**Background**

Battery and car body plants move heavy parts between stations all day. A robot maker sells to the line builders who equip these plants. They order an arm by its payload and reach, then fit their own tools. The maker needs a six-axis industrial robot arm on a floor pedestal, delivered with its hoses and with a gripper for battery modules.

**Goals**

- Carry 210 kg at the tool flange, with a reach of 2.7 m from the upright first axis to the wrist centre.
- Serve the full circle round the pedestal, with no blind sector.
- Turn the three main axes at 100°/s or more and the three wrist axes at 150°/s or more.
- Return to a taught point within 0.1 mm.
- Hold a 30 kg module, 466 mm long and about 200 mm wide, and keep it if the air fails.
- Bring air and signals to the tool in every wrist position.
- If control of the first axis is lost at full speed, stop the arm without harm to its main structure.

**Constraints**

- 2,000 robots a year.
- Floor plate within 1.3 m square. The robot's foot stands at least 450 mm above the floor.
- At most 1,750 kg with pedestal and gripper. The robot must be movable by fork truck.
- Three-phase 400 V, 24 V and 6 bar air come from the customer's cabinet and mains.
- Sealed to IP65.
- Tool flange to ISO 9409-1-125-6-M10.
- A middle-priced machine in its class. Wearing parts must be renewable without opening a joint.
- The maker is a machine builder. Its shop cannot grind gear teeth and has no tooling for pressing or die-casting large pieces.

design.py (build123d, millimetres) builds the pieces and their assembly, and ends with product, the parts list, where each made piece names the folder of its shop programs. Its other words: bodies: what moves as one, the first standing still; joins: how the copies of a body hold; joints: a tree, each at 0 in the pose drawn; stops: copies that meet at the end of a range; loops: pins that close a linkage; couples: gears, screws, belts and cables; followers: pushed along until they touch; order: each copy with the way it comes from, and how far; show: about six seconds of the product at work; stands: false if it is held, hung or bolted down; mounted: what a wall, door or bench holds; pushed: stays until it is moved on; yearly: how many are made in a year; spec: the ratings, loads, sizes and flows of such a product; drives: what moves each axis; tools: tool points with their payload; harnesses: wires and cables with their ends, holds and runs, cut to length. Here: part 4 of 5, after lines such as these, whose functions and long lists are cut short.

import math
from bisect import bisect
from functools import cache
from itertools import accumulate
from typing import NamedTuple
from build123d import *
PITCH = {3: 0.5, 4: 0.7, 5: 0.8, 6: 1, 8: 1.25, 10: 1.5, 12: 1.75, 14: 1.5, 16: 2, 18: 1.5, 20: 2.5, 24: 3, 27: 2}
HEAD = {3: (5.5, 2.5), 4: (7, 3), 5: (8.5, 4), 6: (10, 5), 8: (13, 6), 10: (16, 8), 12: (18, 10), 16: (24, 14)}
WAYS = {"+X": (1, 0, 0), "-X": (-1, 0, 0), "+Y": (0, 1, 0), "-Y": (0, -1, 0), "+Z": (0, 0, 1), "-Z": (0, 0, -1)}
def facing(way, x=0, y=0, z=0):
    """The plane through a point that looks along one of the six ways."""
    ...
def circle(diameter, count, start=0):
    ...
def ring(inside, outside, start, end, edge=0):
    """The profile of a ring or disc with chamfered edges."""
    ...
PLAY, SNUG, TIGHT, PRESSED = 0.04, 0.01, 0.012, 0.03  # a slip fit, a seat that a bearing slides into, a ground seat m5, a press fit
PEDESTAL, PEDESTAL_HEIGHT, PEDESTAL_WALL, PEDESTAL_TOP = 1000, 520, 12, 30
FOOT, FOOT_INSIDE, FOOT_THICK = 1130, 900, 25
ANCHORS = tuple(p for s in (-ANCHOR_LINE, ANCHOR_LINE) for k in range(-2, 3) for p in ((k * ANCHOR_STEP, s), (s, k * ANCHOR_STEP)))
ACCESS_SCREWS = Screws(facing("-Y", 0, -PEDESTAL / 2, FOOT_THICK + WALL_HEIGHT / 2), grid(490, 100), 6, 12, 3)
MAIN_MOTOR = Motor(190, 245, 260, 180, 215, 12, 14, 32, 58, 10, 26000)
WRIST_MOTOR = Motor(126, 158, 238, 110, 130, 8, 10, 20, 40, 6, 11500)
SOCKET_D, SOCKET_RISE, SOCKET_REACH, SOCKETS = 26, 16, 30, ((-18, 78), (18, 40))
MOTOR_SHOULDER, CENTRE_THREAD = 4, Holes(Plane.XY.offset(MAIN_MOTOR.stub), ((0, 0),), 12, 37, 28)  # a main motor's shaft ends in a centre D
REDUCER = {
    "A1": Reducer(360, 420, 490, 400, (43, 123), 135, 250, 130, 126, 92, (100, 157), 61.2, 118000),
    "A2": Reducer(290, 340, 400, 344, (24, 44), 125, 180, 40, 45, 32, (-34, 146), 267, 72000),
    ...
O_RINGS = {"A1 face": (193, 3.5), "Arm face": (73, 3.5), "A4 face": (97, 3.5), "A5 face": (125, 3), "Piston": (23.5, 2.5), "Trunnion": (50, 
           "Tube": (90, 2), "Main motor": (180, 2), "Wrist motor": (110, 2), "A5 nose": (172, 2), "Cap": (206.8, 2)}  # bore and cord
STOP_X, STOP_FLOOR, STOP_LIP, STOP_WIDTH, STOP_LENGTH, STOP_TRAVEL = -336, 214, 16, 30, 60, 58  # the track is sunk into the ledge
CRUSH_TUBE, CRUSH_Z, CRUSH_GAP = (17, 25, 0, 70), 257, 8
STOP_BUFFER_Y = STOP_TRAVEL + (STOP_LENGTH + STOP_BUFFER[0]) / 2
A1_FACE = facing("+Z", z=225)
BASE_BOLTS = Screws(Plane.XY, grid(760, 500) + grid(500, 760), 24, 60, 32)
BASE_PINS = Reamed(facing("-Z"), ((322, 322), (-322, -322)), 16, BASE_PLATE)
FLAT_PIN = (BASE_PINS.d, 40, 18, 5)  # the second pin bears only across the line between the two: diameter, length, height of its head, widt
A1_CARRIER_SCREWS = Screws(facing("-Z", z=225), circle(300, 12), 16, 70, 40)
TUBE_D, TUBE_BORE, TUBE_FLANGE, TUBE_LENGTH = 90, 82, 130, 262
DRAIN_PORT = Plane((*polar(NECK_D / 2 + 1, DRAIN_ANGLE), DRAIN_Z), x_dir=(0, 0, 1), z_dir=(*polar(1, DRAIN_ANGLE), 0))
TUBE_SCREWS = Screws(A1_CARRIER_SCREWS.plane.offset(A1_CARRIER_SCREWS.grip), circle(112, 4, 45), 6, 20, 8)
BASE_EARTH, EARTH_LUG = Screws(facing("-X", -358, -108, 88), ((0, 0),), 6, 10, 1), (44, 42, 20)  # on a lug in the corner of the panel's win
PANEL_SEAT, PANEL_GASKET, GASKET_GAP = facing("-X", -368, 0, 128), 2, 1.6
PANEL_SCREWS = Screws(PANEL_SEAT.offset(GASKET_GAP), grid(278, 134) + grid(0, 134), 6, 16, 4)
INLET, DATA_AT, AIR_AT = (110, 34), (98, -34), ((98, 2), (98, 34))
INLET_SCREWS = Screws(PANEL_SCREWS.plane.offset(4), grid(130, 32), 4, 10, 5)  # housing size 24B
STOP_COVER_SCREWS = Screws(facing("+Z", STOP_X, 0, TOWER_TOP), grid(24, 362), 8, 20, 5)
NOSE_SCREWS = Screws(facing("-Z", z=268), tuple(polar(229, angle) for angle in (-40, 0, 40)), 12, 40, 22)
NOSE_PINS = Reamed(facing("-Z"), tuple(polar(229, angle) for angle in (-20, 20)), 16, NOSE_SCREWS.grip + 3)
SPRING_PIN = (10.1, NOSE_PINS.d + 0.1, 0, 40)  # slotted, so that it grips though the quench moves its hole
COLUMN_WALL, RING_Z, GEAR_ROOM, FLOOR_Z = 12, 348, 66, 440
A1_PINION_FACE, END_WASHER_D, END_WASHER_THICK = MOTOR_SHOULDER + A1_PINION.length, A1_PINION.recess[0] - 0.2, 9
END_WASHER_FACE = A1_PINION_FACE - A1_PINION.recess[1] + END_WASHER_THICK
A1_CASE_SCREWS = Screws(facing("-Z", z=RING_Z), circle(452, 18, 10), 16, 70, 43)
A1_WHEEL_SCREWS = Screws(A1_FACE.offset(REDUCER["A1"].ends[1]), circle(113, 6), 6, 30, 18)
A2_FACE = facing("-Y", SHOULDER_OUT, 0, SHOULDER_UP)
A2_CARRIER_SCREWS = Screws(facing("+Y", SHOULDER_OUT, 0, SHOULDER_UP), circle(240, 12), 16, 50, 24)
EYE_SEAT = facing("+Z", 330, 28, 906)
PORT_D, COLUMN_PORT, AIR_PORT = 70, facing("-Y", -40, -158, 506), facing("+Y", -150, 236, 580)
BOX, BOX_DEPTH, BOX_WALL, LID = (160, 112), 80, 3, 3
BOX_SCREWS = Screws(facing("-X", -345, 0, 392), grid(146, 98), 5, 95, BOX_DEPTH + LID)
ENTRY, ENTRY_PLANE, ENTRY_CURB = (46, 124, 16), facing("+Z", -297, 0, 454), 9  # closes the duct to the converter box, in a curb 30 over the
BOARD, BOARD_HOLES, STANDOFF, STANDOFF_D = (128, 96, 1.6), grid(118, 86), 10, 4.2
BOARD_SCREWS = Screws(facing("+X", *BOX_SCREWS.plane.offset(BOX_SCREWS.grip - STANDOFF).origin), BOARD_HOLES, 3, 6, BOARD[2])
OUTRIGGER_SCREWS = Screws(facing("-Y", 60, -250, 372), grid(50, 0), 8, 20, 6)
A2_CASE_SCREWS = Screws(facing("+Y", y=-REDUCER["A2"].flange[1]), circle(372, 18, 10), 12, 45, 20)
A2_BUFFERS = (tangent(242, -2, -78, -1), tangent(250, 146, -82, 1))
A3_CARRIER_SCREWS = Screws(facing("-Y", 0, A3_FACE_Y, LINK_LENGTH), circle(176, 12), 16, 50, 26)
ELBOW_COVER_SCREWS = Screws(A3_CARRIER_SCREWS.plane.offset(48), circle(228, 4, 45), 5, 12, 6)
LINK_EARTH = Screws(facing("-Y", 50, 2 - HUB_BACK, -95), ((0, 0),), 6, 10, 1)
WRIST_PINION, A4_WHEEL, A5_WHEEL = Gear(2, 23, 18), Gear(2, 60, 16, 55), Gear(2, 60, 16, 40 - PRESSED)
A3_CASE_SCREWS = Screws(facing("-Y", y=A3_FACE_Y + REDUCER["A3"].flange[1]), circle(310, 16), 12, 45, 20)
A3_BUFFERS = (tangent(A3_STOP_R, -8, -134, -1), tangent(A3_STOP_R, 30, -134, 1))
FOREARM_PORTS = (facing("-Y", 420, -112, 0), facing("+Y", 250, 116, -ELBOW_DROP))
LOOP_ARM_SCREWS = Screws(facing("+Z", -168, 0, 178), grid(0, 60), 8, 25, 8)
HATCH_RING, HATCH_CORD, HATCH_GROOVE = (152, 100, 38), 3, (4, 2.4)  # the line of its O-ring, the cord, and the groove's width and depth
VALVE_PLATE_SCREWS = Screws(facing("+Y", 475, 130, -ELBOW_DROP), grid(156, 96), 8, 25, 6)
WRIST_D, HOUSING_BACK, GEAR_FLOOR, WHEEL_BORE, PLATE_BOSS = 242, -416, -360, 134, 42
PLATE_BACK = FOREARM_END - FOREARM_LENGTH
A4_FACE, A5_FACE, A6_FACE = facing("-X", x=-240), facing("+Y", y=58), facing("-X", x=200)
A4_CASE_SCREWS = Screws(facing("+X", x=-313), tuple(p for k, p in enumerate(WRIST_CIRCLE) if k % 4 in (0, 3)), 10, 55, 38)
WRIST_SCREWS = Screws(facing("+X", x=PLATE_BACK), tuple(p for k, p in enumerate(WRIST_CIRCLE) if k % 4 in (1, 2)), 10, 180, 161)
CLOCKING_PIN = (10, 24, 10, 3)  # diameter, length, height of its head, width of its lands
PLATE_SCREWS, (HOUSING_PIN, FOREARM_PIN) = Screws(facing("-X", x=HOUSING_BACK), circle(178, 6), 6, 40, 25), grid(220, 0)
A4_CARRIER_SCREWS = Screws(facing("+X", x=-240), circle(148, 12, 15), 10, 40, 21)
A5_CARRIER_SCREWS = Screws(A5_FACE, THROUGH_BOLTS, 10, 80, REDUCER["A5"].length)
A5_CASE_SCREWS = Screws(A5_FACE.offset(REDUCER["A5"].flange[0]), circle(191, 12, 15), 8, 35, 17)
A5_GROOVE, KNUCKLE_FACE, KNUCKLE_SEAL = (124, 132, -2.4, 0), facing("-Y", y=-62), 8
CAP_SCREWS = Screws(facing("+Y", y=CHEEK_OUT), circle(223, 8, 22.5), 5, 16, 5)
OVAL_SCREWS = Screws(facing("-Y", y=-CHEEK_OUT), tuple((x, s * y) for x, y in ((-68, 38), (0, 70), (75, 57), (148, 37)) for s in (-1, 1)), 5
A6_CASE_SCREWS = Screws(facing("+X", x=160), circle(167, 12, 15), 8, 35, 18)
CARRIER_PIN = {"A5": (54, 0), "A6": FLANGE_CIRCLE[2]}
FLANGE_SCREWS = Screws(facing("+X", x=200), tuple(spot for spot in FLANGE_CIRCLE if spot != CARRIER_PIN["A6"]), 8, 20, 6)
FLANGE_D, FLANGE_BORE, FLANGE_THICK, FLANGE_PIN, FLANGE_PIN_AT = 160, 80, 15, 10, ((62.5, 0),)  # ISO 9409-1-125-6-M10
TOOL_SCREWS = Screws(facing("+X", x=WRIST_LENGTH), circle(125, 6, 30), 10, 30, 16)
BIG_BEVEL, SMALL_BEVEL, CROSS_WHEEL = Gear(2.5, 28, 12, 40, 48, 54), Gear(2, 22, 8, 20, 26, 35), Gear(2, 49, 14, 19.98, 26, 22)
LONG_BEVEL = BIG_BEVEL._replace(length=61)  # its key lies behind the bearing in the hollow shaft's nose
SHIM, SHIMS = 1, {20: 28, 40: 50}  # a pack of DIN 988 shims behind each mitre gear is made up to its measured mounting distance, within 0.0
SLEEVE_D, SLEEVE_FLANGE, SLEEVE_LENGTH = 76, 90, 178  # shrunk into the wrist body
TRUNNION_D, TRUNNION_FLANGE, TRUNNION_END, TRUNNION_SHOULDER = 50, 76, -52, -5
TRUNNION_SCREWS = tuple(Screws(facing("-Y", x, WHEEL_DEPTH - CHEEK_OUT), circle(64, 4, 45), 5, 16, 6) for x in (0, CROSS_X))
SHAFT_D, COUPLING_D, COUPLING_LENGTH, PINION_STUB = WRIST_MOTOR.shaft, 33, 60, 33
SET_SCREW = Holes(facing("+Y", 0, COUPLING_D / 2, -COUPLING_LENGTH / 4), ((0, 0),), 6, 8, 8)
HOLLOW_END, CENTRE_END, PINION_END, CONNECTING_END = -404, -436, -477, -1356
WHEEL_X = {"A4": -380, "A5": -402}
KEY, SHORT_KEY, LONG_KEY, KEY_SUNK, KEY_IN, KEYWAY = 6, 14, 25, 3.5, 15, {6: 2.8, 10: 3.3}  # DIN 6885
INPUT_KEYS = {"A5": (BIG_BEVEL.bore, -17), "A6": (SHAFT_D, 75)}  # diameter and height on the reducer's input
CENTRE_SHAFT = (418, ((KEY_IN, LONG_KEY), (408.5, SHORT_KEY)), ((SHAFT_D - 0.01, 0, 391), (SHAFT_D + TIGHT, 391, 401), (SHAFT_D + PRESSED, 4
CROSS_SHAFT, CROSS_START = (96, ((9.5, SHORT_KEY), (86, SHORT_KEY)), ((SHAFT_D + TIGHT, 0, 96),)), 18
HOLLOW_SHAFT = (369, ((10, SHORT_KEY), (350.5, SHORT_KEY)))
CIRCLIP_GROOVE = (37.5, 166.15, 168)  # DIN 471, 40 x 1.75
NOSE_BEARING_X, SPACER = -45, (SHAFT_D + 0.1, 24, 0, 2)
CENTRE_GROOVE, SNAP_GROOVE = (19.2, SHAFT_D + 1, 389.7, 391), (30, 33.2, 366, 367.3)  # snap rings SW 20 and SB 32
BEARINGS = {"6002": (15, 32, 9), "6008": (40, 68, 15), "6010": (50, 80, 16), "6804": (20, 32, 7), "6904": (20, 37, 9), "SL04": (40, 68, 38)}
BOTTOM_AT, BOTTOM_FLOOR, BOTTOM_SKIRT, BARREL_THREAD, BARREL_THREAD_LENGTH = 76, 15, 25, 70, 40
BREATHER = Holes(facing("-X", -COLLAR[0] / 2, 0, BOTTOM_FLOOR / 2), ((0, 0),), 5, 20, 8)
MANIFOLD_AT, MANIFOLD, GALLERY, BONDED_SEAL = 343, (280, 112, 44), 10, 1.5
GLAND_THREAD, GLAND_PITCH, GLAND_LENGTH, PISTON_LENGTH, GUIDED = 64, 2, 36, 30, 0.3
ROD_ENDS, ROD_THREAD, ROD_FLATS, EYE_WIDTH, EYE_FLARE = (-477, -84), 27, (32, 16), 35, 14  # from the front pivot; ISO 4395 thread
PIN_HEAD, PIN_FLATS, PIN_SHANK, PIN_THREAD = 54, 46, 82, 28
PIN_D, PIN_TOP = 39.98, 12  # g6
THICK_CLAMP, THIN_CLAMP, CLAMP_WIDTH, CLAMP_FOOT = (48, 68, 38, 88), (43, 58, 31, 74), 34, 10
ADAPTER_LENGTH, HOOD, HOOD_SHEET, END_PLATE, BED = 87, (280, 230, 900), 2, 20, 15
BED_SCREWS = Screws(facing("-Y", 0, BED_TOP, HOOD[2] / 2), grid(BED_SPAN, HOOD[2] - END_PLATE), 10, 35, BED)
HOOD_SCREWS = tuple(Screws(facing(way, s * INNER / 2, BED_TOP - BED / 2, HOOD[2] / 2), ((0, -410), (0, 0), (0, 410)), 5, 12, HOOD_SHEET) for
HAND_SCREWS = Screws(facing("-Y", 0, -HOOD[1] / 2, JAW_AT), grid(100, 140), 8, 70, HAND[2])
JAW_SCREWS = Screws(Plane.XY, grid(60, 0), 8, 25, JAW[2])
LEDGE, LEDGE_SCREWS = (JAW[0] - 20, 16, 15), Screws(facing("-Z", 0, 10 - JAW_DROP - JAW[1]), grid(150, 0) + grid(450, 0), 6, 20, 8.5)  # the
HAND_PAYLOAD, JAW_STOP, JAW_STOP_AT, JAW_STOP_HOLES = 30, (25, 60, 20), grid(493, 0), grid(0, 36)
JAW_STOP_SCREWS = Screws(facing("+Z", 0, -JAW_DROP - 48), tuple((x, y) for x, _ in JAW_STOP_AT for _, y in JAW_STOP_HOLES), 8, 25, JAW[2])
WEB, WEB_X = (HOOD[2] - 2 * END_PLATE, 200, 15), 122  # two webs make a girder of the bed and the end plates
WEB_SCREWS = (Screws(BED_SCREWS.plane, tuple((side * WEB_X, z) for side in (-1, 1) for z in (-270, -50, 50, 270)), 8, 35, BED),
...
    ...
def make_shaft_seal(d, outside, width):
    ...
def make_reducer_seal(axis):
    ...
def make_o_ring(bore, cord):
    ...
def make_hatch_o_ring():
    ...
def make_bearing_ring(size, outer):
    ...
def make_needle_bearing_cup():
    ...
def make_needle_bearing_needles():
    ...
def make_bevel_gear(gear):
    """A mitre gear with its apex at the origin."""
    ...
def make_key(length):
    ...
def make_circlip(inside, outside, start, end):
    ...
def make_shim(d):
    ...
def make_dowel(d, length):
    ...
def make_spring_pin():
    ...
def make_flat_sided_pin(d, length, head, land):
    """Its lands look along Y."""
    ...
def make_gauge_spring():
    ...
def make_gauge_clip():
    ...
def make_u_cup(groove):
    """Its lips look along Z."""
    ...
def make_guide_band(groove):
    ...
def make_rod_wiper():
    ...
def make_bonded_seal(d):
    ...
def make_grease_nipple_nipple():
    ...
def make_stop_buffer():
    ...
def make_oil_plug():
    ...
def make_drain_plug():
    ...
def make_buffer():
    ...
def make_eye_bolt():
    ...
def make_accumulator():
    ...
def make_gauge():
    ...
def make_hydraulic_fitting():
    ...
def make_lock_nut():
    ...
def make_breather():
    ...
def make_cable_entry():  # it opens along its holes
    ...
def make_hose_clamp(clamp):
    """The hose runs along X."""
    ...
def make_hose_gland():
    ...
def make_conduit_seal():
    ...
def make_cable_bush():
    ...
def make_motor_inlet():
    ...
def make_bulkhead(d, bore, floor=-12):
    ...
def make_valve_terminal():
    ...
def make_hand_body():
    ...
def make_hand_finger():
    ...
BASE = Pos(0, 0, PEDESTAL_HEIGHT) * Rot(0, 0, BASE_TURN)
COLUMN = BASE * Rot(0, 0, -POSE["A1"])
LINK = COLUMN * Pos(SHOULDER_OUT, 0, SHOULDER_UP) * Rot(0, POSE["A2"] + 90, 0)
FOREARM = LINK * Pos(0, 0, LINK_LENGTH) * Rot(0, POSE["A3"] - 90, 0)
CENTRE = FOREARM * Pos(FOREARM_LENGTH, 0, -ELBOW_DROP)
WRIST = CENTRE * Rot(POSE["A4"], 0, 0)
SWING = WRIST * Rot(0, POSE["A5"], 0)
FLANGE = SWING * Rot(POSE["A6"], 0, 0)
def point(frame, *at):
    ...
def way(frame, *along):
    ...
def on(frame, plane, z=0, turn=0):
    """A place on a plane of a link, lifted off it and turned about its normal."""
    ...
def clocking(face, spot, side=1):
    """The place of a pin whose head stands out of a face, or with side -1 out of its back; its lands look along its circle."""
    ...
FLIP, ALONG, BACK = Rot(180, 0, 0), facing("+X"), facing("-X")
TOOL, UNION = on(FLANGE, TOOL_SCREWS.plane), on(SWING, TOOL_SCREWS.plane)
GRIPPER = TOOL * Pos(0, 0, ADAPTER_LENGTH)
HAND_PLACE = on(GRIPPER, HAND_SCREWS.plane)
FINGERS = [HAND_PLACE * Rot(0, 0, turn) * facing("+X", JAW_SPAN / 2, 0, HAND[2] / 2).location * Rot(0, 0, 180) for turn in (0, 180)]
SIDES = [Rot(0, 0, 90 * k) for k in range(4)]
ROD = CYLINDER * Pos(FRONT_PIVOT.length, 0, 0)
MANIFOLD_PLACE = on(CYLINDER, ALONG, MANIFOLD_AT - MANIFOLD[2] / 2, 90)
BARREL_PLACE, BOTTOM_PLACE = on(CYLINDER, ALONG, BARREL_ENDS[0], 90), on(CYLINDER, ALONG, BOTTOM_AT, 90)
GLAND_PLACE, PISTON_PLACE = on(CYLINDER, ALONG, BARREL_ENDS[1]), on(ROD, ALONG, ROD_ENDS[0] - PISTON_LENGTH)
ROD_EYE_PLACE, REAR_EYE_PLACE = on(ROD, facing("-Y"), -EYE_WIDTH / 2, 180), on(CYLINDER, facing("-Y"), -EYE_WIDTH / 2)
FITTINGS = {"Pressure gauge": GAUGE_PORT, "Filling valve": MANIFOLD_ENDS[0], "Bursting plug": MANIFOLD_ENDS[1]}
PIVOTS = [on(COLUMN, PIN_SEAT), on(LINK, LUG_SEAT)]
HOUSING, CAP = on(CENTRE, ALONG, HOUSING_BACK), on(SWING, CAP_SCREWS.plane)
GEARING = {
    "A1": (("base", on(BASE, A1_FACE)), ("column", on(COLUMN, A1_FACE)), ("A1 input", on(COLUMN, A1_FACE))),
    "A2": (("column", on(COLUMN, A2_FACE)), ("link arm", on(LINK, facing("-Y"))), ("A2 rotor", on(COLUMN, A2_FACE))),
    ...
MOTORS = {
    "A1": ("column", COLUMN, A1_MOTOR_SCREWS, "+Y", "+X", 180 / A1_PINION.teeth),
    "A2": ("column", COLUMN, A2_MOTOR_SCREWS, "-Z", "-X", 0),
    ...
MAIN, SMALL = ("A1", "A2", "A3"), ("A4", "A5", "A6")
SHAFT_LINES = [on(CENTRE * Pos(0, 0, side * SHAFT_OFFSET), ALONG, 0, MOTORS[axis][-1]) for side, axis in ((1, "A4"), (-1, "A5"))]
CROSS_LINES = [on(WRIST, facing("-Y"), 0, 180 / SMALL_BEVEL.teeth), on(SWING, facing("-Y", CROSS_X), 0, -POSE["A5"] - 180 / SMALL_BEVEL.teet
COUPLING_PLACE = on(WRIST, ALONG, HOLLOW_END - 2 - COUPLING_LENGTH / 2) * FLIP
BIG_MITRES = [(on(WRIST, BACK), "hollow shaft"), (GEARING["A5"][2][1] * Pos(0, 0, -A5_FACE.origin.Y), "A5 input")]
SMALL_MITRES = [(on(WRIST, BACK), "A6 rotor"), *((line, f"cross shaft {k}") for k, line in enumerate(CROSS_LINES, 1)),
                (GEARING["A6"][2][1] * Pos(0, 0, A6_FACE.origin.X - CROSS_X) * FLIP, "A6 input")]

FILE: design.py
SET_SCREWS = [on(COUPLING_PLACE, SET_SCREW.plane, SET_SCREW.d - (COUPLING_D - SHAFT_D) / 2),
              *(on(place, lock.plane, SET_SCREW.d + ROD_THREAD / 2 - lock.plane.origin.Y)
                for place, lock in ((PISTON_PLACE, PISTON_LOCK), (ROD_EYE_PLACE, ROD_EYE_LOCK), (REAR_EYE_PLACE, REAR_EYE_LOCK)))]
PORTS = [on(COLUMN, COLUMN_PORT), *(on(FOREARM, plane) for plane in FOREARM_PORTS)]
CABLE_BRACKET_PLACES = [on(link, screws.plane, screws.grip - CABLE_BRACKET[0]) for link, screws in zip((BASE, COLUMN), CABLE_BRACKET_SCREWS)]
BUFFER_PLACES = [*(on(LINK, plane) for plane in A2_BUFFERS), *(on(FOREARM, plane) for plane in A3_BUFFERS)]

# Small parts, each with its place and its body
KEYS = {
    LONG_KEY: [(on(WRIST, ALONG, CENTRE_END) * Pos(SHAFT_D / 2, 0, KEY_IN), "A6 rotor")],
    SHORT_KEY: [*((on(WRIST, ALONG, HOLLOW_END) * Pos(BIG_BEVEL.bore / 2, 0, z), "hollow shaft") for z, _ in HOLLOW_SHAFT[1]),
                (on(WRIST, ALONG, CENTRE_END) * Pos(SHAFT_D / 2, 0, CENTRE_SHAFT[1][1][0]), "A6 rotor"),
                *((line * Pos(SHAFT_D / 2, 0, CROSS_START + z), f"cross shaft {k}") for k, line in enumerate(CROSS_LINES, 1) for z, _ in CROSS_SHAFT[1]),
                *((GEARING[axis][2][1] * Pos(d / 2, 0, z), f"{axis} input") for axis, (d, z) in INPUT_KEYS.items())],
}
CARTRIDGE_PLACES = [(on(link, CARTRIDGES[axis]), body) for body, link, axes in (("column", COLUMN, ["A1"]), ("link arm", LINK, ["A2", "A3"]), ("wrist", WRIST, ["A4"]),
                                                                                ("swing", SWING, ["A5", "A6"])) for axis in axes]
PLUG_PLACES = [(on(COLUMN, PLUGS["column"][0]), "column"), *((on(LINK, plane), "link arm") for plane in PLUGS["link"]),
               *((on(FOREARM, plane, -6), "forearm") for plane in PLUGS["forearm"]), *((on(HOUSING, plane), "forearm") for plane in HOUSING_PLUGS),
               *((on(WRIST, plane), "wrist") for plane in PLUGS["neck"]), (on(CAP, PLUGS["cap"][0]), "swing"), *((on(SWING, plane), "swing") for plane in PLUGS["swing"])]
CLOCKING_PLACES = [(clocking(HOUSING, HOUSING_PIN), "forearm"), (clocking(on(CENTRE, WRIST_SCREWS.plane), FOREARM_PIN, -1), "forearm"),
                   (clocking(on(WRIST, A5_FACE), CARRIER_PIN["A5"], -1), "wrist"), (clocking(on(FLANGE, FLANGE_SCREWS.plane), CARRIER_PIN["A6"], -1), "flange")]
O_RING_PLACES = {
    "A1 face": [(on(BASE, A1_FACE, -1.4), "base")], "Tube": [(on(BASE, TUBE_SCREWS.plane, -0.8), "base")],
    "Arm face": [(on(COLUMN, A2_FACE, -1.4), "column"), (on(LINK, A3_CARRIER_SCREWS.plane, 1.4), "link arm")],
    **{f"{kind} motor": [(on(link, screws.plane, -0.8), body) for body, link, screws, *_ in map(MOTORS.get, axes)] for kind, axes in (("Main", MAIN), ("Wrist", SMALL))},
    "Piston": [(PISTON_PLACE * Pos(0, 0, PISTON_THREAD + 2), "piston")],
    "A4 face": [(on(WRIST, A4_FACE, -1.4), "wrist")], "A5 face": [(on(WRIST, A5_FACE, -1.2), "wrist")], "Trunnion": [(on(SWING, TRUNNION_SCREWS[0].plane, -0.8), "swing")],
    "A5 nose": [(on(SWING, A5_CASE_SCREWS.plane, -0.8), "swing")], "Cap": [(CAP * Pos(0, 0, sum(CAP_GROOVE[2:]) / 2), "swing")],
}


def carrier(axis):
    return GEARING[axis][0][1]


def case(axis):
    return GEARING[axis][1][1]


def input_shaft(axis):
    return GEARING[axis][2][1]


def each(places, piece):
    return [place * piece for place in places]


def o_rings(seat):
    return each([place for place, _ in O_RING_PLACES[seat]], make_o_ring(*O_RINGS[seat]))


def discs(axis):
    _, low, high, *_ = layers(REDUCER[axis])
    return each([carrier(axis) * Pos(0, 0, z) for z in (low, (low + high) / 2 + 1)], make_reducer_disc(axis))


def cranks(axis):
    return each([carrier(axis) * Pos(*spot) for spot in circle(REDUCER[axis].cranks, 3)], make_reducer_crank(axis))


def main_bearings(axis):
    _, low, high, _, width, _ = layers(REDUCER[axis])
    return each([case(axis) * Pos(0, 0, z) for z in (low - width, high)], make_reducer_bearing(axis))


def lip_seal(axis):
    return case(axis) * Pos(0, 0, layers(REDUCER[axis])[0]) * make_reducer_seal(axis)


def pilot_ring(axis):
    return case(axis) * Pos(0, 0, REDUCER[axis].flange[1] + 4.75) * make_o_ring(REDUCER[axis].body - 4, 2.5)


def motor(axis):
    """The shaft along Z, the sockets on the side of Y."""
    _, link, screws, side, *_ = MOTORS[axis]
    shaft = -screws.plane.z_dir
    return link * Plane(screws.plane.origin, Vector(WAYS[side]).cross(shaft), shaft).location


def rotor(axis):
    _, link, screws, *_, turn = MOTORS[axis]
    return on(link, screws.plane) * FLIP * Rot(0, 0, turn)


def sockets(axis):
    """The power socket and the resolver socket; each points along its X."""
    size, (_, link, _, side, pointing, _) = MAIN_MOTOR if axis in MAIN else WRIST_MOTOR, MOTORS[axis]
    return [Plane(point(motor(axis), x, size.square / 2 - 3, z - size.length), way(link, *WAYS[pointing]), way(link, *WAYS[side])).location for x, z in SOCKETS]


def motor_bearings(axes, size):
    return each([motor(axis) * Pos(0, 0, z) for axis in axes for z in (-6, motor_room(size)[1] - 41)], make_motor_bearing(size))


# Each bearing's place, and the bodies of its inner and its outer ring
BEARING_PLACES = {
    "6002": [(line * Pos(0, 0, GEAR_FLOOR), f"{axis} rotor", "forearm") for line, axis in zip(SHAFT_LINES, SMALL)],
    "6008": [(on(WRIST, A4_CARRIER_SCREWS.plane, z), "hollow shaft", "wrist") for z in (4, SLEEVE_LENGTH - 15)],
    "6010": [(on(WRIST, KNUCKLE_FACE, -KNUCKLE_SEAL) * FLIP, "swing", "wrist")],
    "6904": [(on(SWING, screws.plane, z), f"cross shaft {k}", "swing") for k, screws in enumerate(TRUNNION_SCREWS, 1) for z in (TRUNNION_END, TRUNNION_SHOULDER)]
    + [(line * Pos(0, 0, HOUSING_BACK - BEARINGS["6904"][2]), f"{axis} rotor", "forearm") for line, axis in zip(SHAFT_LINES, SMALL)],
    "SL04": [(PIVOTS[0], "column", "cylinder"), (PIVOTS[1], "link arm", "piston")],
    "6804": [(on(WRIST, ALONG, NOSE_BEARING_X), "A6 rotor", "hollow shaft")],
    "HK2016": [(on(WRIST, ALONG, HOLLOW_END + 1), "needle cages", "hollow shaft")],
}


def rings(size, piece):
    return each([place for place, *_ in BEARING_PLACES[size]], piece)


THICK_CLAMPS = [("column", COLUMN, LEFT_CLAMP), ("column", COLUMN, REAR_CLAMP), ("column", COLUMN, OUTRIGGER_CLAMPS[1]), *(("link arm", LINK, c) for c in LINK_CLAMPS),
                *(("forearm", FOREARM, c) for c in (ARM_CLAMP, *LOOP_CLAMPS))]
THIN_CLAMPS = [("column", COLUMN, OUTRIGGER_CLAMPS[0]), ("link arm", LINK, HUB_CLAMP), ("link arm", LINK, ELBOW_CLAMP), ("forearm", FOREARM, TOOL_CLAMP),
               ("wrist", WRIST, NECK_CLAMP), *(("flange", GRIPPER, c) for c in HAND_CLAMPS)]


def clamp_places(clamps):
    return [on(link, screws.plane, screws.grip - CLAMP_FOOT) for _, link, screws in clamps]


# Every set of screws, with its body and its link. Those of the reducers are grade 12.9; all but the earth screws are set with locking compound
FASTENINGS = {
    **{f"access plate {k}": ("base", side, ACCESS_SCREWS) for k, side in enumerate(SIDES, 1)},
    "base": ("base", BASE, BASE_BOLTS), "A1 carrier": ("base", BASE, A1_CARRIER_SCREWS), "cable tube": ("base", BASE, TUBE_SCREWS),
    "panel": ("base", BASE, PANEL_SCREWS), "inlet": ("base", BASE, INLET_SCREWS), "stop cover": ("base", BASE, STOP_COVER_SCREWS),
    "base earth": ("base", BASE, BASE_EARTH), "link earth": ("link arm", LINK, LINK_EARTH),
    "cable bracket 1": ("base", BASE, CABLE_BRACKET_SCREWS[0]), "cable bracket 2": ("column", COLUMN, CABLE_BRACKET_SCREWS[1]),
    "nose": ("column", COLUMN, NOSE_SCREWS), "A1 case": ("column", COLUMN, A1_CASE_SCREWS), "A1 wheel": ("A1 input", COLUMN, A1_WHEEL_SCREWS),
    "A2 carrier": ("column", COLUMN, A2_CARRIER_SCREWS), "box": ("column", COLUMN, BOX_SCREWS), "board": ("column", COLUMN, BOARD_SCREWS),
    "outrigger": ("column", COLUMN, OUTRIGGER_SCREWS), "A2 case": ("link arm", LINK, A2_CASE_SCREWS), "A3 carrier": ("link arm", LINK, A3_CARRIER_SCREWS),
    "elbow cover": ("link arm", LINK, ELBOW_COVER_SCREWS), "hose bracket": ("link arm", LINK, HOSE_BRACKET_SCREWS),
    "A3 case": ("forearm", FOREARM, A3_CASE_SCREWS), "loop arm": ("forearm", FOREARM, LOOP_ARM_SCREWS),
    "valve plate": ("forearm", FOREARM, VALVE_PLATE_SCREWS), "valves": ("forearm", FOREARM, VALVE_SCREWS),
    "A4 case": ("forearm", CENTRE, A4_CASE_SCREWS), "motor plate": ("forearm", CENTRE, PLATE_SCREWS), "wrist": ("forearm", CENTRE, WRIST_SCREWS),
    "A4 carrier": ("wrist", WRIST, A4_CARRIER_SCREWS), "A5 carrier": ("wrist", WRIST, A5_CARRIER_SCREWS),
    "A5 case": ("swing", SWING, A5_CASE_SCREWS), "A6 case": ("swing", SWING, A6_CASE_SCREWS), "cap": ("swing", SWING, CAP_SCREWS), "oval": ("swing", SWING, OVAL_SCREWS),
    **{f"trunnion {k}": ("swing", SWING, screws) for k, screws in enumerate(TRUNNION_SCREWS, 1)},
    "flange": ("flange", FLANGE, FLANGE_SCREWS), "tool": ("flange", FLANGE, TOOL_SCREWS), "bed": ("flange", GRIPPER, BED_SCREWS), "hand": ("flange", GRIPPER, HAND_SCREWS),
    "neck bracket": ("wrist", WRIST, NECK_BRACKET_SCREWS), "stay": ("swing", SWING, STAY_SCREWS), "gripper": ("flange", GRIPPER, GRIPPER_SCREWS),
    **{f"hood {k}": ("flange", GRIPPER, screws) for k, screws in enumerate(HOOD_SCREWS, 1)},
    **{f"web {k}": ("flange", GRIPPER, screws) for k, screws in enumerate(WEB_SCREWS, 1)},
    **{f"{name} {k}": (f"jaw {k}", finger, screws) for k, finger in enumerate(FINGERS, 1) for name, screws in (("jaw", JAW_SCREWS), ("ledge", LEDGE_SCREWS), ("jaw stops", JAW_STOP_SCREWS))},
    **{f"{axis} motor": entry[:3] for axis, entry in MOTORS.items()},
    **{f"thick clamp {k}": entry for k, entry in enumerate(THICK_CLAMPS, 1)},
    **{f"thin clamp {k}": entry for k, entry in enumerate(THIN_CLAMPS, 1)},
}


def all_screws(d, length):
    """The set and the place of each screw of one size."""
    return [(name, on(link, s.plane, s.grip) * Pos(*spot)) for name, (_, link, s) in FASTENINGS.items() if (s.d, s.length) == (d, length) for spot in s.spots]


def screws_of(d, length):
    return each([place for _, place in all_screws(d, length)], make_screw(d, length))


if __name__ == "__main__":
    assembly = Compound(children=[
        make_pedestal_foot(),  # Pedestal foot-1
        *each([on(side, ACCESS_SCREWS.plane, -PEDESTAL_WALL) for side in SIDES], make_pedestal_wall()),  # Pedestal wall
        Pos(0, 0, PEDESTAL_HEIGHT - PEDESTAL_TOP) * make_pedestal_top(),  # Pedestal top-1
        *each([on(side, ACCESS_SCREWS.plane) for side in SIDES], make_access_plate()),  # Access plate
        *each([Pos(*spot, FOOT_THICK) for spot in ANCHORS], make_floor_anchor()),  # Floor anchor
        BASE * make_base(),  # Base-1
        *each([BASE * Pos(*spot, BASE_BOLTS.grip - 4) for spot in BASE_BOLTS.spots], round_piece(ring(25, 44, 0, 4))),  # Washer
        on(BASE, DRAIN_PORT) * make_drain_plug(),  # Drain plug-1
        on(BASE, PANEL_SEAT, (GASKET_GAP - PANEL_GASKET) / 2) * make_panel_gasket(),  # Panel gasket-1
        on(BASE, PANEL_SCREWS.plane) * make_connector_panel(),  # Connector panel-1
        on(BASE, INLET_SCREWS.plane) * make_motor_inlet(),  # Motor inlet-1
        on(BASE, INLET_SCREWS.plane) * Pos(*DATA_AT) * make_bulkhead(18, 13, 10),  # Data inlet-1
        on(BASE, INLET_SCREWS.plane) * Pos(*AIR_AT[0]) * make_bulkhead(14, 8),  # Air bulkhead-1
        on(BASE, INLET_SCREWS.plane) * Pos(*AIR_AT[1]) * make_bulkhead(14, 8),  # Signal inlet-1
        on(BASE, TUBE_SCREWS.plane) * make_cable_tube(),  # Cable tube-1
        *each([on(BASE, TUBE_SCREWS.plane, TUBE_SCREWS.grip), on(BASE, TUBE_SCREWS.plane, -TUBE_LENGTH) * FLIP], make_cable_bush()),  # Cable bush
        BASE * Pos(STOP_X, 0, STOP_FLOOR) * make_trailing_stop(),  # Trailing stop-1
        *each([BASE * Pos(STOP_X, side * STOP_BUFFER_Y, STOP_FLOOR) for side in (1, -1)], make_stop_buffer()),  # Stop buffer
        *each([on(BASE, facing(side, STOP_X, 0, CRUSH_Z), STOP_TRAVEL + STOP_LENGTH / 2 + CRUSH_GAP) for side in ("+Y", "-Y")], make_crush_tube()),  # Crush tube
        on(BASE, STOP_COVER_SCREWS.plane) * make_stop_cover(),  # Stop cover-1
        COLUMN * make_column(),  # Column-1
        on(COLUMN, NOSE_SCREWS.plane) * make_stop_nose(),  # Stop nose-1
        on(COLUMN, A1_WHEEL_SCREWS.plane) * make_a1_wheel(),  # A1 wheel-1
        rotor("A1") * Pos(0, 0, A1_PINION_FACE) * FLIP * make_a1_pinion(),  # A1 pinion-1
        rotor("A1") * Pos(0, 0, END_WASHER_FACE) * make_end_washer(),  # End washer-1
        rotor("A1") * Pos(0, 0, END_WASHER_FACE) * make_pinion_screw(),  # Pinion screw-1
        COLUMN * Pos(0, 0, RING_Z + GEAR_ROOM + 12) * FLIP * make_shaft_seal(TUBE_D - PLAY, 110, 12),  # Tube seal-1
        on(COLUMN, EYE_SEAT) * make_eye_bolt(),  # Eye bolt-1
        on(COLUMN, BOX_SCREWS.plane) * make_converter_box(),  # Converter box-1
        on(COLUMN, ENTRY_PLANE) * make_cable_entry(),  # Cable entry-1
        on(COLUMN, BOX_SCREWS.plane, BOX_DEPTH) * make_converter_lid(),  # Converter lid-1
        *each([on(COLUMN, BOARD_SCREWS.plane, -STANDOFF) * Pos(*spot) for spot in BOARD_HOLES], round_piece(ring(3, STANDOFF_D, 0, STANDOFF))),  # Standoff
        on(COLUMN, BOARD_SCREWS.plane) * make_converter_board(),  # Converter board-1
        on(COLUMN, OUTRIGGER_SCREWS.plane) * make_outrigger(),  # Outrigger-1
        *each([on(COLUMN, LEFT_CLAMP.plane, 0, 180), on(FOREARM, LOOP_CLAMPS[1].plane)], make_hose_guard()),  # Hose guard
        *each(CABLE_BRACKET_PLACES, make_cable_bracket()),  # Cable bracket
        COLUMN * make_cable_guide(),  # Cable guide-1
        LINK * make_link_arm(),  # Link arm-1
        on(LINK, HOSE_BRACKET_SCREWS.plane) * make_hose_bracket(),  # Hose bracket-1
        on(WRIST, NECK_BRACKET_SCREWS.plane) * make_neck_bracket(),  # Neck bracket-1
        on(LINK, ELBOW_COVER_SCREWS.plane) * make_elbow_cover(),  # Elbow cover-1
        *each([pivot * Pos(0, 0, BEARINGS["SL04"][2]) for pivot in PIVOTS], make_pivot_pin()),  # Pivot pin
        *each([pivot * Pos(0, 0, BEARINGS["SL04"][2] + PIN_TOP) for pivot in PIVOTS], make_grease_nipple_nipple()),  # Grease nipple
        REAR_EYE_PLACE * make_rear_eye(),  # Rear eye-1
        BOTTOM_PLACE * make_barrel_bottom(),  # Barrel bottom-1
        BOTTOM_PLACE * Pos(0, 0, BOTTOM_LENGTH) * make_lock_nut(),  # Lock nut-1
        BARREL_PLACE * make_barrel(),  # Barrel-1
        on(BOTTOM_PLACE, BREATHER.plane) * make_breather(),  # Breather-1
        MANIFOLD_PLACE * make_manifold(),  # Manifold-1
        GLAND_PLACE * make_gland(),  # Gland-1
        *each([on(MANIFOLD_PLACE, port, BONDED_SEAL) for port in ACCUMULATOR_PORTS], make_accumulator()),  # Accumulator

        on(MANIFOLD_PLACE, GAUGE_PORT, BONDED_SEAL) * make_gauge(),  # Pressure gauge-1
        on(MANIFOLD_PLACE, MANIFOLD_ENDS[0], BONDED_SEAL) * make_hydraulic_fitting(),  # Filling valve-1
        on(MANIFOLD_PLACE, MANIFOLD_ENDS[1], BONDED_SEAL) * make_hydraulic_fitting(),  # Bursting plug-1
        *each([on(MANIFOLD_PLACE, port) for port in FITTINGS.values()], make_bonded_seal(14)),  # Bonded seal M14
        *each([on(MANIFOLD_PLACE, port) for port in ACCUMULATOR_PORTS], make_bonded_seal(18)),  # Bonded seal M18
        PISTON_PLACE * make_piston(),  # Piston-1
        on(ROD, ALONG, ROD_ENDS[0]) * make_piston_rod(),  # Piston rod-1
        ROD_EYE_PLACE * make_rod_eye(),  # Rod eye-1
        GLAND_PLACE * Pos(0, 0, sum(GLAND_GROOVES["O-ring"][2:]) / 2) * make_o_ring(54.4, 3.5),  # Bore seal-1
        GLAND_PLACE * Pos(0, 0, GLAND_GROOVES["seal"][3]) * FLIP * make_u_cup(GLAND_GROOVES["seal"]),  # Rod seal-1
        GLAND_PLACE * make_guide_band(GLAND_GROOVES["guide"]),  # Rod guide band-1
        GLAND_PLACE * make_rod_wiper(),  # Rod wiper-1
        PISTON_PLACE * Pos(0, 0, PISTON_GROOVES["seal"][2]) * make_u_cup(PISTON_GROOVES["seal"]),  # Piston seal-1
        PISTON_PLACE * make_guide_band(PISTON_GROOVES["guide"]),  # Piston guide band-1
        FOREARM * make_forearm(),  # Forearm-1
        on(FOREARM, A3_CASE_SCREWS.plane, -90) * make_shaft_seal(REDUCER["A3"].stem, 62, 8),  # A3 input seal-1
        *each(BUFFER_PLACES, make_buffer()),  # Buffer
        on(FOREARM, LOOP_ARM_SCREWS.plane) * make_loop_arm(),  # Loop arm-1
        on(FOREARM, VALVE_PLATE_SCREWS.plane, -HATCH_GROOVE[1] / 2) * make_hatch_o_ring(),  # Hatch O-ring-1
        on(FOREARM, VALVE_PLATE_SCREWS.plane) * make_valve_plate(),  # Valve plate-1
        on(FOREARM, VALVE_SCREWS.plane) * make_valve_terminal(),  # Valve terminal-1
        *each([line * Pos(0, 0, CONNECTING_END) for line in SHAFT_LINES], make_connecting_shaft()),  # Connecting shaft
        *each([line * Pos(0, 0, CONNECTING_END) for line in SHAFT_LINES], make_shaft_hub()),  # Shaft hub
        COUPLING_PLACE * make_coupling(),  # Coupling-1
        *each([line * Pos(0, 0, PINION_END - 1) for line in SHAFT_LINES], make_spline_sleeve()),  # Spline sleeve
        *each(SET_SCREWS, make_set_screw()),  # Set screw
        SHAFT_LINES[0] * Pos(0, 0, PINION_END) * make_a4_pinion_shaft(),  # A4 pinion shaft-1
        SHAFT_LINES[1] * Pos(0, 0, PINION_END) * make_a5_pinion_shaft(),  # A5 pinion shaft-1
        *each([line * Pos(0, 0, PLATE_BACK - 5) for line in SHAFT_LINES], make_shaft_seal(SHAFT_D, 30, 7)),  # Pinion seal
        on(CENTRE, BACK, -HOUSING_BACK) * make_motor_plate(),  # Motor plate-1
        HOUSING * make_wrist_housing(),  # Wrist housing-1
        on(CENTRE, ALONG, WHEEL_X["A4"]) * make_a4_wheel(),  # A4 wheel-1
        on(WRIST, ALONG, WHEEL_X["A5"]) * make_a5_wheel(),  # A5 wheel-1
        WRIST * make_wrist_body(),  # Wrist body-1
        on(WRIST, A4_CARRIER_SCREWS.plane) * make_bearing_sleeve(),  # Bearing sleeve-1
        on(WRIST, ALONG, HOLLOW_END) * make_hollow_shaft(),  # Hollow shaft-1
        on(WRIST, ALONG, HOLLOW_END + CIRCLIP_GROOVE[1]) * make_circlip(CIRCLIP_GROOVE[0], 46, 0.1, 1.85),  # Circlip-1
        on(WRIST, ALONG, CENTRE_END) * make_centre_shaft(),  # Centre shaft-1
        on(WRIST, ALONG, CENTRE_END + CENTRE_GROOVE[2]) * make_circlip(CENTRE_GROOVE[0], 22.7, 0.1, 1.3),  # Small circlip-1
        on(WRIST, ALONG, HOLLOW_END + SNAP_GROOVE[2]) * make_circlip(*SNAP_GROOVE[:2], 0, 1.2),  # Snap ring-1
        on(WRIST, BACK, SMALL_BEVEL.length + SHIM) * round_piece(ring(*SPACER)),  # Spacer ring-1
        *each([place * Pos(0, 0, gear.length) for (place, _), gear in zip(BIG_MITRES, (LONG_BEVEL, BIG_BEVEL))], make_shim(BIG_BEVEL.bore)),  # Shim 40
        *each([place * Pos(0, 0, SMALL_BEVEL.length) for place, _ in SMALL_MITRES], make_shim(SMALL_BEVEL.bore)),  # Shim 20
        BIG_MITRES[0][0] * make_bevel_gear(LONG_BEVEL._replace(bore=A5_WHEEL.bore)),  # A5 bevel pinion-1
        BIG_MITRES[1][0] * make_bevel_gear(BIG_BEVEL._replace(bore=A5_WHEEL.bore)),  # A5 bevel gear-1
        *each([place for place, _ in SMALL_MITRES], make_bevel_gear(SMALL_BEVEL)),  # A6 bevel gear
        SWING * make_swing_housing(),  # Swing housing-1
        *each([on(SWING, screws.plane) for screws in TRUNNION_SCREWS], make_trunnion()),  # Trunnion
        on(WRIST, KNUCKLE_FACE) * FLIP * make_shaft_seal(TRUNNION_D - 0.6, BEARINGS["6010"][1], KNUCKLE_SEAL),  # Trunnion seal-1
        *each([line * Pos(0, 0, CROSS_START) for line in CROSS_LINES], make_cross_shaft()),  # Cross shaft
        *each([line * Pos(0, 0, CROSS_START + CROSS_SHAFT[0]) * FLIP for line in CROSS_LINES], make_cross_wheel()),  # Cross wheel
        *each([place for place, _ in KEYS[LONG_KEY]], make_key(LONG_KEY)),  # Long key
        *each([place for place, _ in KEYS[SHORT_KEY]], make_key(SHORT_KEY)),  # Short key
        CAP * make_round_cap(),  # Round cap-1
        on(SWING, OVAL_SCREWS.plane) * make_oval_cover(),  # Oval cover-1
        on(FLANGE, FLANGE_SCREWS.plane) * make_tool_flange(),  # Tool flange-1
        clocking(TOOL, *FLANGE_PIN_AT) * make_flat_sided_pin(*CLOCKING_PIN),  # Tool pin-1
        *each([place for place, _ in CLOCKING_PLACES], make_flat_sided_pin(*CLOCKING_PIN)),  # Clocking pin
        Pos(*TOP_PINS[0], PEDESTAL_HEIGHT - TOP_PIN_DEPTH) * make_dowel(*FLAT_PIN[:2]),  # Dowel 16x40-1
        *each([on(COLUMN, NOSE_SCREWS.plane, -SPRING_PIN[3] / 2) * Pos(*spot) for spot in NOSE_PINS.spots], make_spring_pin()),  # Spring pin
        BASE * Pos(*BASE_PINS.plane.from_local_coords((*BASE_PINS.spots[1], TOP_PIN_DEPTH))) * Rot(0, 0, -45) * make_flat_sided_pin(*FLAT_PIN),  # Flat-sided pin-1
        TOOL * make_union_rotor(),  # Union rotor-1
        UNION * make_union_stator(),  # Union stator-1
        on(SWING, STAY_SCREWS.plane) * make_union_stay(),  # Union stay-1
        *each([GRIPPER * Pos(0, 0, z) for z in (0, HOOD[2] - END_PLATE)], make_end_plate()),  # End plate
        on(GRIPPER, BED_PLANE) * make_gripper_bed(),  # Gripper bed-1
        *each([on(GRIPPER, WEB_PLANE, z) for z in (0, -2 * WEB_X)], make_gripper_web()),  # Gripper web
        GRIPPER * make_gripper_hood(),  # Gripper hood-1
        HAND_PLACE * make_hand_body(),  # Hand body-1
        *each(FINGERS, make_hand_finger()),  # Hand finger
        *each(FINGERS, make_jaw()),  # Jaw
        *each([on(finger, LEDGE_SCREWS.plane) for finger in FINGERS], make_jaw_ledge()),  # Jaw ledge
        *each([on(finger, JAW_STOP_SCREWS.plane) * Pos(*spot) * FLIP for finger in FINGERS for spot in JAW_STOP_AT], make_jaw_stop()),  # Jaw stop
        *each([place for place, _ in CARTRIDGE_PLACES], make_zeroing_cartridge()),  # Zeroing cartridge
        *each([place for place, _ in CARTRIDGE_PLACES], make_gauge_pin()),  # Gauge pin
        *each([place for place, _ in CARTRIDGE_PLACES], make_gauge_spring()),  # Gauge spring
        *each([place * Pos(0, 0, GAUGE_CLIP[3]) * FLIP for place, _ in CARTRIDGE_PLACES], make_gauge_clip()),  # Gauge clip
        *each([place for place, _ in PLUG_PLACES], make_oil_plug()),  # Oil plug
        *each(clamp_places(THICK_CLAMPS), make_hose_clamp(THICK_CLAMP)),  # Thick hose clamp
        *each(clamp_places(THIN_CLAMPS), make_hose_clamp(THIN_CLAMP)),  # Thin hose clamp
        *each(PORTS, make_hose_gland()),  # Hose gland
        PORTS[2] * make_conduit_seal(),  # Conduit seal-1
        *each(map(motor, MAIN), make_motor_housing(MAIN_MOTOR)),  # Main motor housing
        *each(map(motor, MAIN), make_motor_stator(MAIN_MOTOR)),  # Main motor stator
        *each(map(motor, MAIN), make_motor_brake(MAIN_MOTOR)),  # Main motor brake
        *each(map(motor, MAIN), make_motor_resolver(MAIN_MOTOR)),  # Main motor resolver
        *each(map(rotor, MAIN), make_motor_rotor(MAIN_MOTOR)),  # Main motor rotor
        *motor_bearings(MAIN, MAIN_MOTOR),  # Main motor bearing
        *each([place for axis in MAIN for place in sockets(axis)], make_motor_socket()),  # Main motor socket
        *each(map(motor, SMALL), make_motor_housing(WRIST_MOTOR)),  # Wrist motor housing
        *each(map(motor, SMALL), make_motor_stator(WRIST_MOTOR)),  # Wrist motor stator
        *each(map(motor, SMALL), make_motor_brake(WRIST_MOTOR)),  # Wrist motor brake
        *each(map(motor, SMALL), make_motor_resolver(WRIST_MOTOR)),  # Wrist motor resolver
        *each(map(rotor, SMALL), make_motor_rotor(WRIST_MOTOR)),  # Wrist motor rotor
        *motor_bearings(SMALL, WRIST_MOTOR),  # Wrist motor bearing
        *each([place for axis in SMALL for place in sockets(axis)], make_motor_socket()),  # Wrist motor socket
        case("A1") * make_reducer_case("A1"),  # A1 reducer case-1
        carrier("A1") * make_reducer_carrier("A1"),  # A1 reducer carrier-1
        input_shaft("A1") * make_reducer_input("A1"),  # A1 reducer input-1
        *discs("A1"),  # A1 reducer disc
        *cranks("A1"),  # A1 reducer crank
        *main_bearings("A1"),  # A1 reducer bearing
        lip_seal("A1"),  # A1 reducer seal-1
        pilot_ring("A1"),  # A1 reducer O-ring-1
        case("A2") * make_reducer_case("A2"),  # A2 reducer case-1
        carrier("A2") * make_reducer_carrier("A2"),  # A2 reducer carrier-1
        input_shaft("A2") * make_reducer_input("A2"),  # A2 reducer input-1
        *discs("A2"),  # A2 reducer disc
        *cranks("A2"),  # A2 reducer crank
        *main_bearings("A2"),  # A2 reducer bearing
        lip_seal("A2"),  # A2 reducer seal-1
        pilot_ring("A2"),  # A2 reducer O-ring-1
        case("A3") * make_reducer_case("A3"),  # A3 reducer case-1
        carrier("A3") * make_reducer_carrier("A3"),  # A3 reducer carrier-1
        input_shaft("A3") * make_reducer_input("A3"),  # A3 reducer input-1
        *discs("A3"),  # A3 reducer disc
        *cranks("A3"),  # A3 reducer crank
        *main_bearings("A3"),  # A3 reducer bearing
        lip_seal("A3"),  # A3 reducer seal-1
        pilot_ring("A3"),  # A3 reducer O-ring-1
        case("A4") * make_reducer_case("A4"),  # A4 reducer case-1
        carrier("A4") * make_reducer_carrier("A4"),  # A4 reducer carrier-1
        input_shaft("A4") * make_reducer_input("A4"),  # A4 reducer input-1
        *discs("A4"),  # A4 reducer disc
        *cranks("A4"),  # A4 reducer crank
        *main_bearings("A4"),  # A4 reducer bearing
        lip_seal("A4"),  # A4 reducer seal-1
        pilot_ring("A4"),  # A4 reducer O-ring-1
        case("A5") * make_reducer_case("A5"),  # A5 reducer case-1
        carrier("A5") * make_reducer_carrier("A5"),  # A5 reducer carrier-1
        input_shaft("A5") * make_reducer_input("A5"),  # A5 reducer input-1
        *discs("A5"),  # A5 reducer disc
        *cranks("A5"),  # A5 reducer crank
        *main_bearings("A5"),  # A5 reducer bearing
        lip_seal("A5"),  # A5 reducer seal-1
        pilot_ring("A5"),  # A5 reducer O-ring-1
        case("A6") * make_reducer_case("A6"),  # A6 reducer case-1
        carrier("A6") * make_reducer_carrier("A6"),  # A6 reducer carrier-1
        input_shaft("A6") * make_reducer_input("A6"),  # A6 reducer input-1
        *discs("A6"),  # A6 reducer disc
        *cranks("A6"),  # A6 reducer crank
        *main_bearings("A6"),  # A6 reducer bearing
        lip_seal("A6"),  # A6 reducer seal-1
        pilot_ring("A6"),  # A6 reducer O-ring-1
        *o_rings("A1 face"),  # A1 face O-ring
        *o_rings("Arm face"),  # Arm face O-ring
        *o_rings("A4 face"),  # A4 face O-ring
        *o_rings("A5 face"),  # A5 face O-ring
        *o_rings("Piston"),  # Piston O-ring
        *o_rings("Trunnion"),  # Trunnion O-ring
        *o_rings("Tube"),  # Tube O-ring
        *o_rings("Main motor"),  # Main motor O-ring
        *o_rings("Wrist motor"),  # Wrist motor O-ring
        *o_rings("A5 nose"),  # A5 nose O-ring
        *o_rings("Cap"),  # Cap O-ring
        *rings("6002", make_bearing_ring("6002", False)),  # Bearing 6002 inner
        *rings("6002", make_bearing_ring("6002", True)),  # Bearing 6002 outer
        *rings("6008", make_bearing_ring("6008", False)),  # Bearing 6008 inner
        *rings("6008", make_bearing_ring("6008", True)),  # Bearing 6008 outer
        *rings("6010", make_bearing_ring("6010", False)),  # Bearing 6010 inner
        *rings("6010", make_bearing_ring("6010", True)),  # Bearing 6010 outer
        *rings("6804", make_bearing_ring("6804", False)),  # Bearing 6804 inner
        *rings("6804", make_bearing_ring("6804", True)),  # Bearing 6804 outer
        *rings("6904", make_bearing_ring("6904", False)),  # Bearing 6904 inner
        *rings("6904", make_bearing_ring("6904", True)),  # Bearing 6904 outer
        *rings("SL04", make_bearing_ring("SL04", False)),  # Bearing SL04 inner
        *rings("SL04", make_bearing_ring("SL04", True)),  # Bearing SL04 outer
        *rings("HK2016", make_needle_bearing_needles()),  # Bearing HK2016 inner
        *rings("HK2016", make_needle_bearing_cup()),  # Bearing HK2016 outer
        *screws_of(3, 6),  # Screw M3x6
        *screws_of(4, 10),  # Screw M4x10
        *screws_of(5, 12),  # Screw M5x12
        *screws_of(5, 16),  # Screw M5x16
        *screws_of(5, 95),  # Screw M5x95
        *screws_of(6, 10),  # Screw M6x10
        *screws_of(6, 12),  # Screw M6x12
        *screws_of(6, 16),  # Screw M6x16
        *screws_of(6, 20),  # Screw M6x20
        *screws_of(6, 30),  # Screw M6x30
        *screws_of(6, 40),  # Screw M6x40
        *screws_of(8, 20),  # Screw M8x20
        *screws_of(8, 25),  # Screw M8x25
        *screws_of(8, 35),  # Screw M8x35
        *screws_of(8, 40),  # Screw M8x40
        *screws_of(8, 70),  # Screw M8x70
        *screws_of(10, 30),  # Screw M10x30
        *screws_of(10, 35),  # Screw M10x35
        *screws_of(10, 40),  # Screw M10x40
        *screws_of(10, 55),  # Screw M10x55
        *screws_of(10, 80),  # Screw M10x80
        *screws_of(10, 180),  # Screw M10x180
        *screws_of(12, 30),  # Screw M12x30
        *screws_of(12, 35),  # Screw M12x35
        *screws_of(12, 40),  # Screw M12x40
        *screws_of(12, 45),  # Screw M12x45
        *screws_of(16, 50),  # Screw M16x50
        *screws_of(16, 70),  # Screw M16x70
        *screws_of(24, 60),  # Screw M24x60
    ])


# ---------------------------------------------------------------- the product

RED, BLACK, GREY = "#d8260e paint", "#17181b paint", "#b4c0bf paint"
# The foundry delivers the A356 castings heat-treated to T6, which is no step here
IRON, CAST_ALUMINIUM, ALUMINIUM, SHEET_ALUMINIUM = "ductile iron", "aluminium A356", "aluminium 6061-T6", "aluminium 5052-H32"
GREY_IRON, EXTRUDED_ALUMINIUM, HARD_STAINLESS, GASKET_RUBBER = "cast iron", "aluminium 6063-T6", "stainless steel 420", "rubber EPDM"
MILD, STRUCTURAL, CARBON, ALLOY = "mild steel S235", "structural steel S355", "steel C45", "alloy steel 42CrMo4"
GEAR_STEEL, SHAFT_STEEL, FREE_CUTTING, STAINLESS = "case-hardening steel 16MnCr5", "hardened shaft steel", "free-cutting steel 11SMnPb30", "stainless steel 304"


def thread(d, start, end, male=True, pitch=0, plane=Plane.XY):
    return {"male": male, "d": d, "pitch": pitch or PITCH[d], "from": point(plane.location, 0, 0, start), "to": point(plane.location, 0, 0, end)}


def made(material, finish, *names, **more):
    return {name: {"folder": name.lower().replace(" ", "_"), "material": material, "finish": finish, **more} for name in names}


def bought(what, material, finish, grams, *threads):
    return {"bought": what, "material": material, "finish": finish, "grams": round(grams, 1), **({"threads": threads} if threads else {})}


def threads_of(holes):
    return [thread(holes.d, 0, -holes.tap, False, plane=holes.plane.shift_origin(holes.plane.from_local_coords((*spot, 0)))) for spot in holes.spots]


# The parts of a bought unit: how many, each one's share of the mass, and its finish
MOTOR_PARTS = {"housing": (1, 0.2, BLACK), "stator": (1, 0.42, "copper"), "rotor": (1, 0.24, "bright steel"), "brake": (1, 0.1, "blackened steel"),
               "resolver": (1, 0.012, "brass"), "bearing": (2, 0.01, "bright steel"), "socket": (2, 0.004, "zinc steel")}
REDUCER_PARTS = {"case": (1, 0.33, RED), "carrier": (1, 0.387, "bright steel"), "input": (1, 0.018, "bright steel"), "disc": (2, 0.075, "blackened steel"),
                 "crank": (3, 0.02, "bright steel"), "bearing": (2, 0.026, "bright steel"), "seal": (1, 0.0027, "black rubber"), "O-ring": (1, 0.0003, "black rubber")}


def motor_pieces(kind, size, what):
    threads = {"rotor": threads_of(CENTRE_THREAD)} if size == MAIN_MOTOR else {}
    return {f"{kind} motor {part}": bought(what, "steel", finish, share * size.grams, *threads.get(part, ())) for part, (_, share, finish) in MOTOR_PARTS.items()}


def reducer_pieces(axis):
    unit = REDUCER[axis]
    what = f"two-stage cycloidal reducer {unit.rim} x {unit.length}, ratio {unit.ratio}, with main bearings"
    holes = {"carrier": carrier_holes(axis)} if axis != "A5" else {}
    if axis == "A1":
        holes |= {"case": NOSE_SCREWS.tapped(facing("-Z", z=unit.flange[0])), "input": A1_WHEEL_SCREWS.tapped(Plane.XY.offset(unit.ends[1]))}
    return {f"{axis} reducer {part}": bought(what, "rubber NBR" if "rubber" in finish else "hardened steel", finish, share * unit.grams, *(threads_of(holes[part]) if part in holes else ()))
            for part, (_, share, finish) in REDUCER_PARTS.items()}


def bearing_pieces(size, what, grams, inner=0.35):
    return {f"Bearing {size} {side}": bought(what, "bearing steel 100Cr6", "bright steel", share * grams) for side, share in (("inner", inner), ("outer", 1 - inner))}


ROTARY_UNION = "rotary union for a robot flange ISO 9409-1-125, with two air passages and a slip ring of four ways, 24 V"
PIECES = {
    **made(MILD, GREY, "Pedestal foot", "Pedestal wall", "Access plate"),
    **made(MILD, "bright steel", "Pedestal top"),
    **made(IRON, BLACK, "Base"),
    **made(IRON, RED, "Column", "Link arm", "Wrist body"),
    **made(CAST_ALUMINIUM, RED, "Forearm", "Swing housing", "Oval cover"),
    **made(ALUMINIUM, RED, "Wrist housing", "Motor plate", "Round cap"),
    **made(MILD, RED, "Elbow cover"),
    **made(ALLOY, RED, "Stop nose"),
    **made(MILD, BLACK, "Stop cover", "Outrigger", "Hose bracket", "Neck bracket", "Loop arm"),
    **made(MILD, "zinc steel", "Connector panel", "Valve plate", "Cable bracket", "Cable guide", "Crush tube", "Union stay"),
    **made(STAINLESS, "stainless steel", "Hose guard"),
    **made(ALLOY, "blackened steel", "Trailing stop"),
    **made(GASKET_RUBBER, "black rubber", "Panel gasket"),
    **made(CARBON, "blackened steel", "Trunnion", "Bearing sleeve", "End washer"),
    **made(STRUCTURAL, "blackened steel", "Coupling", "Shaft hub", "Spline sleeve", "Connecting shaft"),
    **made(ALUMINIUM, "aluminium", "Cable tube", "End plate", "Gripper bed", "Gripper web", "Jaw ledge", "Jaw stop"),
    **made(ALUMINIUM, "#3a3033 paint", "Jaw"),
    **made(SHEET_ALUMINIUM, "#9a9ca6 paint", "Gripper hood"),
    **made(EXTRUDED_ALUMINIUM, BLACK, "Converter box"),
    **made(SHEET_ALUMINIUM, BLACK, "Converter lid"),
    **made("FR4", "green varnish", "Converter board"),
    **made(ALLOY, "bright steel", "A1 pinion", "A1 wheel", "A4 wheel", "A5 wheel", "A4 pinion shaft", "A5 pinion shaft"),
    **made(ALLOY, "bright steel", "Tool flange", "Hollow shaft", "Cross shaft"),
    **made(SHAFT_STEEL, "bright steel", "Centre shaft"),
    **made(FREE_CUTTING, "zinc steel", "Zeroing cartridge", threads=[thread(10, -2.5, -10)]),
    **made(HARD_STAINLESS, "stainless steel", "Gauge pin"),
    **made(STRUCTURAL, BLACK, "Manifold"),
    **made(STRUCTURAL, BLACK, "Rear eye", threads=threads_of(REAR_EYE_THREAD)),
    **made(CARBON, BLACK, "Barrel bottom", threads=[thread(ROD_THREAD, -4, -28), thread(BARREL_THREAD, BOTTOM_LENGTH, BOTTOM_RELIEF[3], False, GLAND_PITCH)]),
    **made(STRUCTURAL, BLACK, "Barrel", threads=[thread(GLAND_THREAD, BARREL_LENGTH, BARREL_LENGTH - 22, False, GLAND_PITCH), thread(BARREL_THREAD, 0, BARREL_THREAD_LENGTH, True, GLAND_PITCH)]),
    **made(STRUCTURAL, BLACK, "Rod eye", threads=threads_of(ROD_EYE_THREAD)),
    **made(GREY_IRON, "blackened steel", "Gland", threads=[thread(GLAND_THREAD, -4, -18, True, GLAND_PITCH)]),
    **made(GREY_IRON, "bright steel", "Piston", threads=[thread(ROD_THREAD, 0, PISTON_THREAD, False)]),
    **made(CARBON, "chrome", "Piston rod", threads=[thread(ROD_THREAD, -4, -28), thread(ROD_THREAD, ROD_LENGTH + 4, ROD_LENGTH + 28)]),
    **made(ALLOY, "blackened steel", "Pivot pin", threads=[thread(24, -PIN_SHANK - 5, -PIN_SHANK - PIN_THREAD)]),
    **motor_pieces("Main", MAIN_MOTOR, "AC servo motor 190, 400 V, 5.5 kW, 27 Nm at 22.5 A (70 Nm at 58 A peak), 6000 rpm at most, with 24 V brake, resolver and Pt1000"),
    **motor_pieces("Wrist", WRIST_MOTOR, "AC servo motor 126, 400 V, 2.8 kW, 9 Nm at 10 A (28 Nm at 31 A peak), 7000 rpm at most, with 24 V brake, resolver and Pt1000"),
    **{name: entry for axis in REDUCER for name, entry in reducer_pieces(axis).items()},
    **bearing_pieces("6002", "ball bearing 6002 C3, 15 x 32 x 9", 30),
    **bearing_pieces("6008", "ball bearing 6008 C3, 40 x 68 x 15", 190),
    **bearing_pieces("6010", "ball bearing 6010 C3, 50 x 80 x 16", 260),
    **bearing_pieces("6804", "ball bearing 6804 C3, 20 x 32 x 7", 18),
    **bearing_pieces("6904", "ball bearing 6904 C3, 20 x 37 x 9", 38),
    **bearing_pieces("SL04", "sealed double-row roller bearing SL04 5008-PP, 40 x 68 x 38, with grease holes", 560, 0.6),
    **bearing_pieces("HK2016", "drawn cup needle bearing HK2016, 20 x 26 x 16", 19),
    **{f"Screw M{s.d}x{s.length}": {"bought": f"{'ISO4762' if s.d in HEAD else 'ISO4017'} M{s.d}x{s.length}"} for *_, s in FASTENINGS.values()},
    "Set screw": {"bought": "ISO4026 M6x6"},
    "Pinion screw": {"bought": "ISO10642 M12x30"},
    "Washer": {"bought": "ISO7089 M24"},
    "Standoff": {"bought": f"STANDOFF M3x{STANDOFF}"},
    "Dowel 16x40": bought("hardened dowel pin 16 m6 x 40, steel, ISO 8734", "hardened steel", "bright steel", 63),
    "Spring pin": bought("heavy slotted spring pin ISO 8752, 16 x 40", "spring steel", "blackened steel", 37),
    "Flat-sided pin": bought("hardened flat-sided locating pin 16 g6, shank 16 p6, 40 long", "hardened steel", "bright steel", 53),
    **{name: bought("hardened flat-sided locating pin 10 g6, shank 10 p6, 24 long", "hardened steel", "bright steel", 12) for name in ("Clocking pin", "Tool pin")},
    "Gauge clip": {"bought": "DIN6799 3.2"},
    "Gauge spring": bought("compression spring 0.5 x 6, 8 coils, free length 20", "stainless spring steel 301", "stainless steel", 0.2),
    "Floor anchor": bought("bonded floor anchor M20 with nut and washer", "steel", "zinc steel", 260),
    "A5 bevel pinion": bought("hardened and lapped mitre gear, module 2.5, 28 teeth, bore 40 P7, long hub", GEAR_STEEL, "bright steel", 330),
    "A5 bevel gear": bought("hardened and lapped mitre gear, module 2.5, 28 teeth, bore 40 P7", GEAR_STEEL, "bright steel", 265),
    "A6 bevel gear": bought("hardened and lapped mitre gear, module 2, 22 teeth, bore 20", GEAR_STEEL, "bright steel", 90),
    "Cross wheel": bought("hardened spur gear with ground flanks, ISO 1328 grade 5, module 2, 49 teeth, bore 20 P7", GEAR_STEEL, "bright steel", 820),
    "Long key": bought("parallel key DIN6885 A 6 x 6 x 25", CARBON, "bright steel", 6.7),
    "Short key": bought("parallel key DIN6885 A 6 x 6 x 14", CARBON, "bright steel", 3.6),
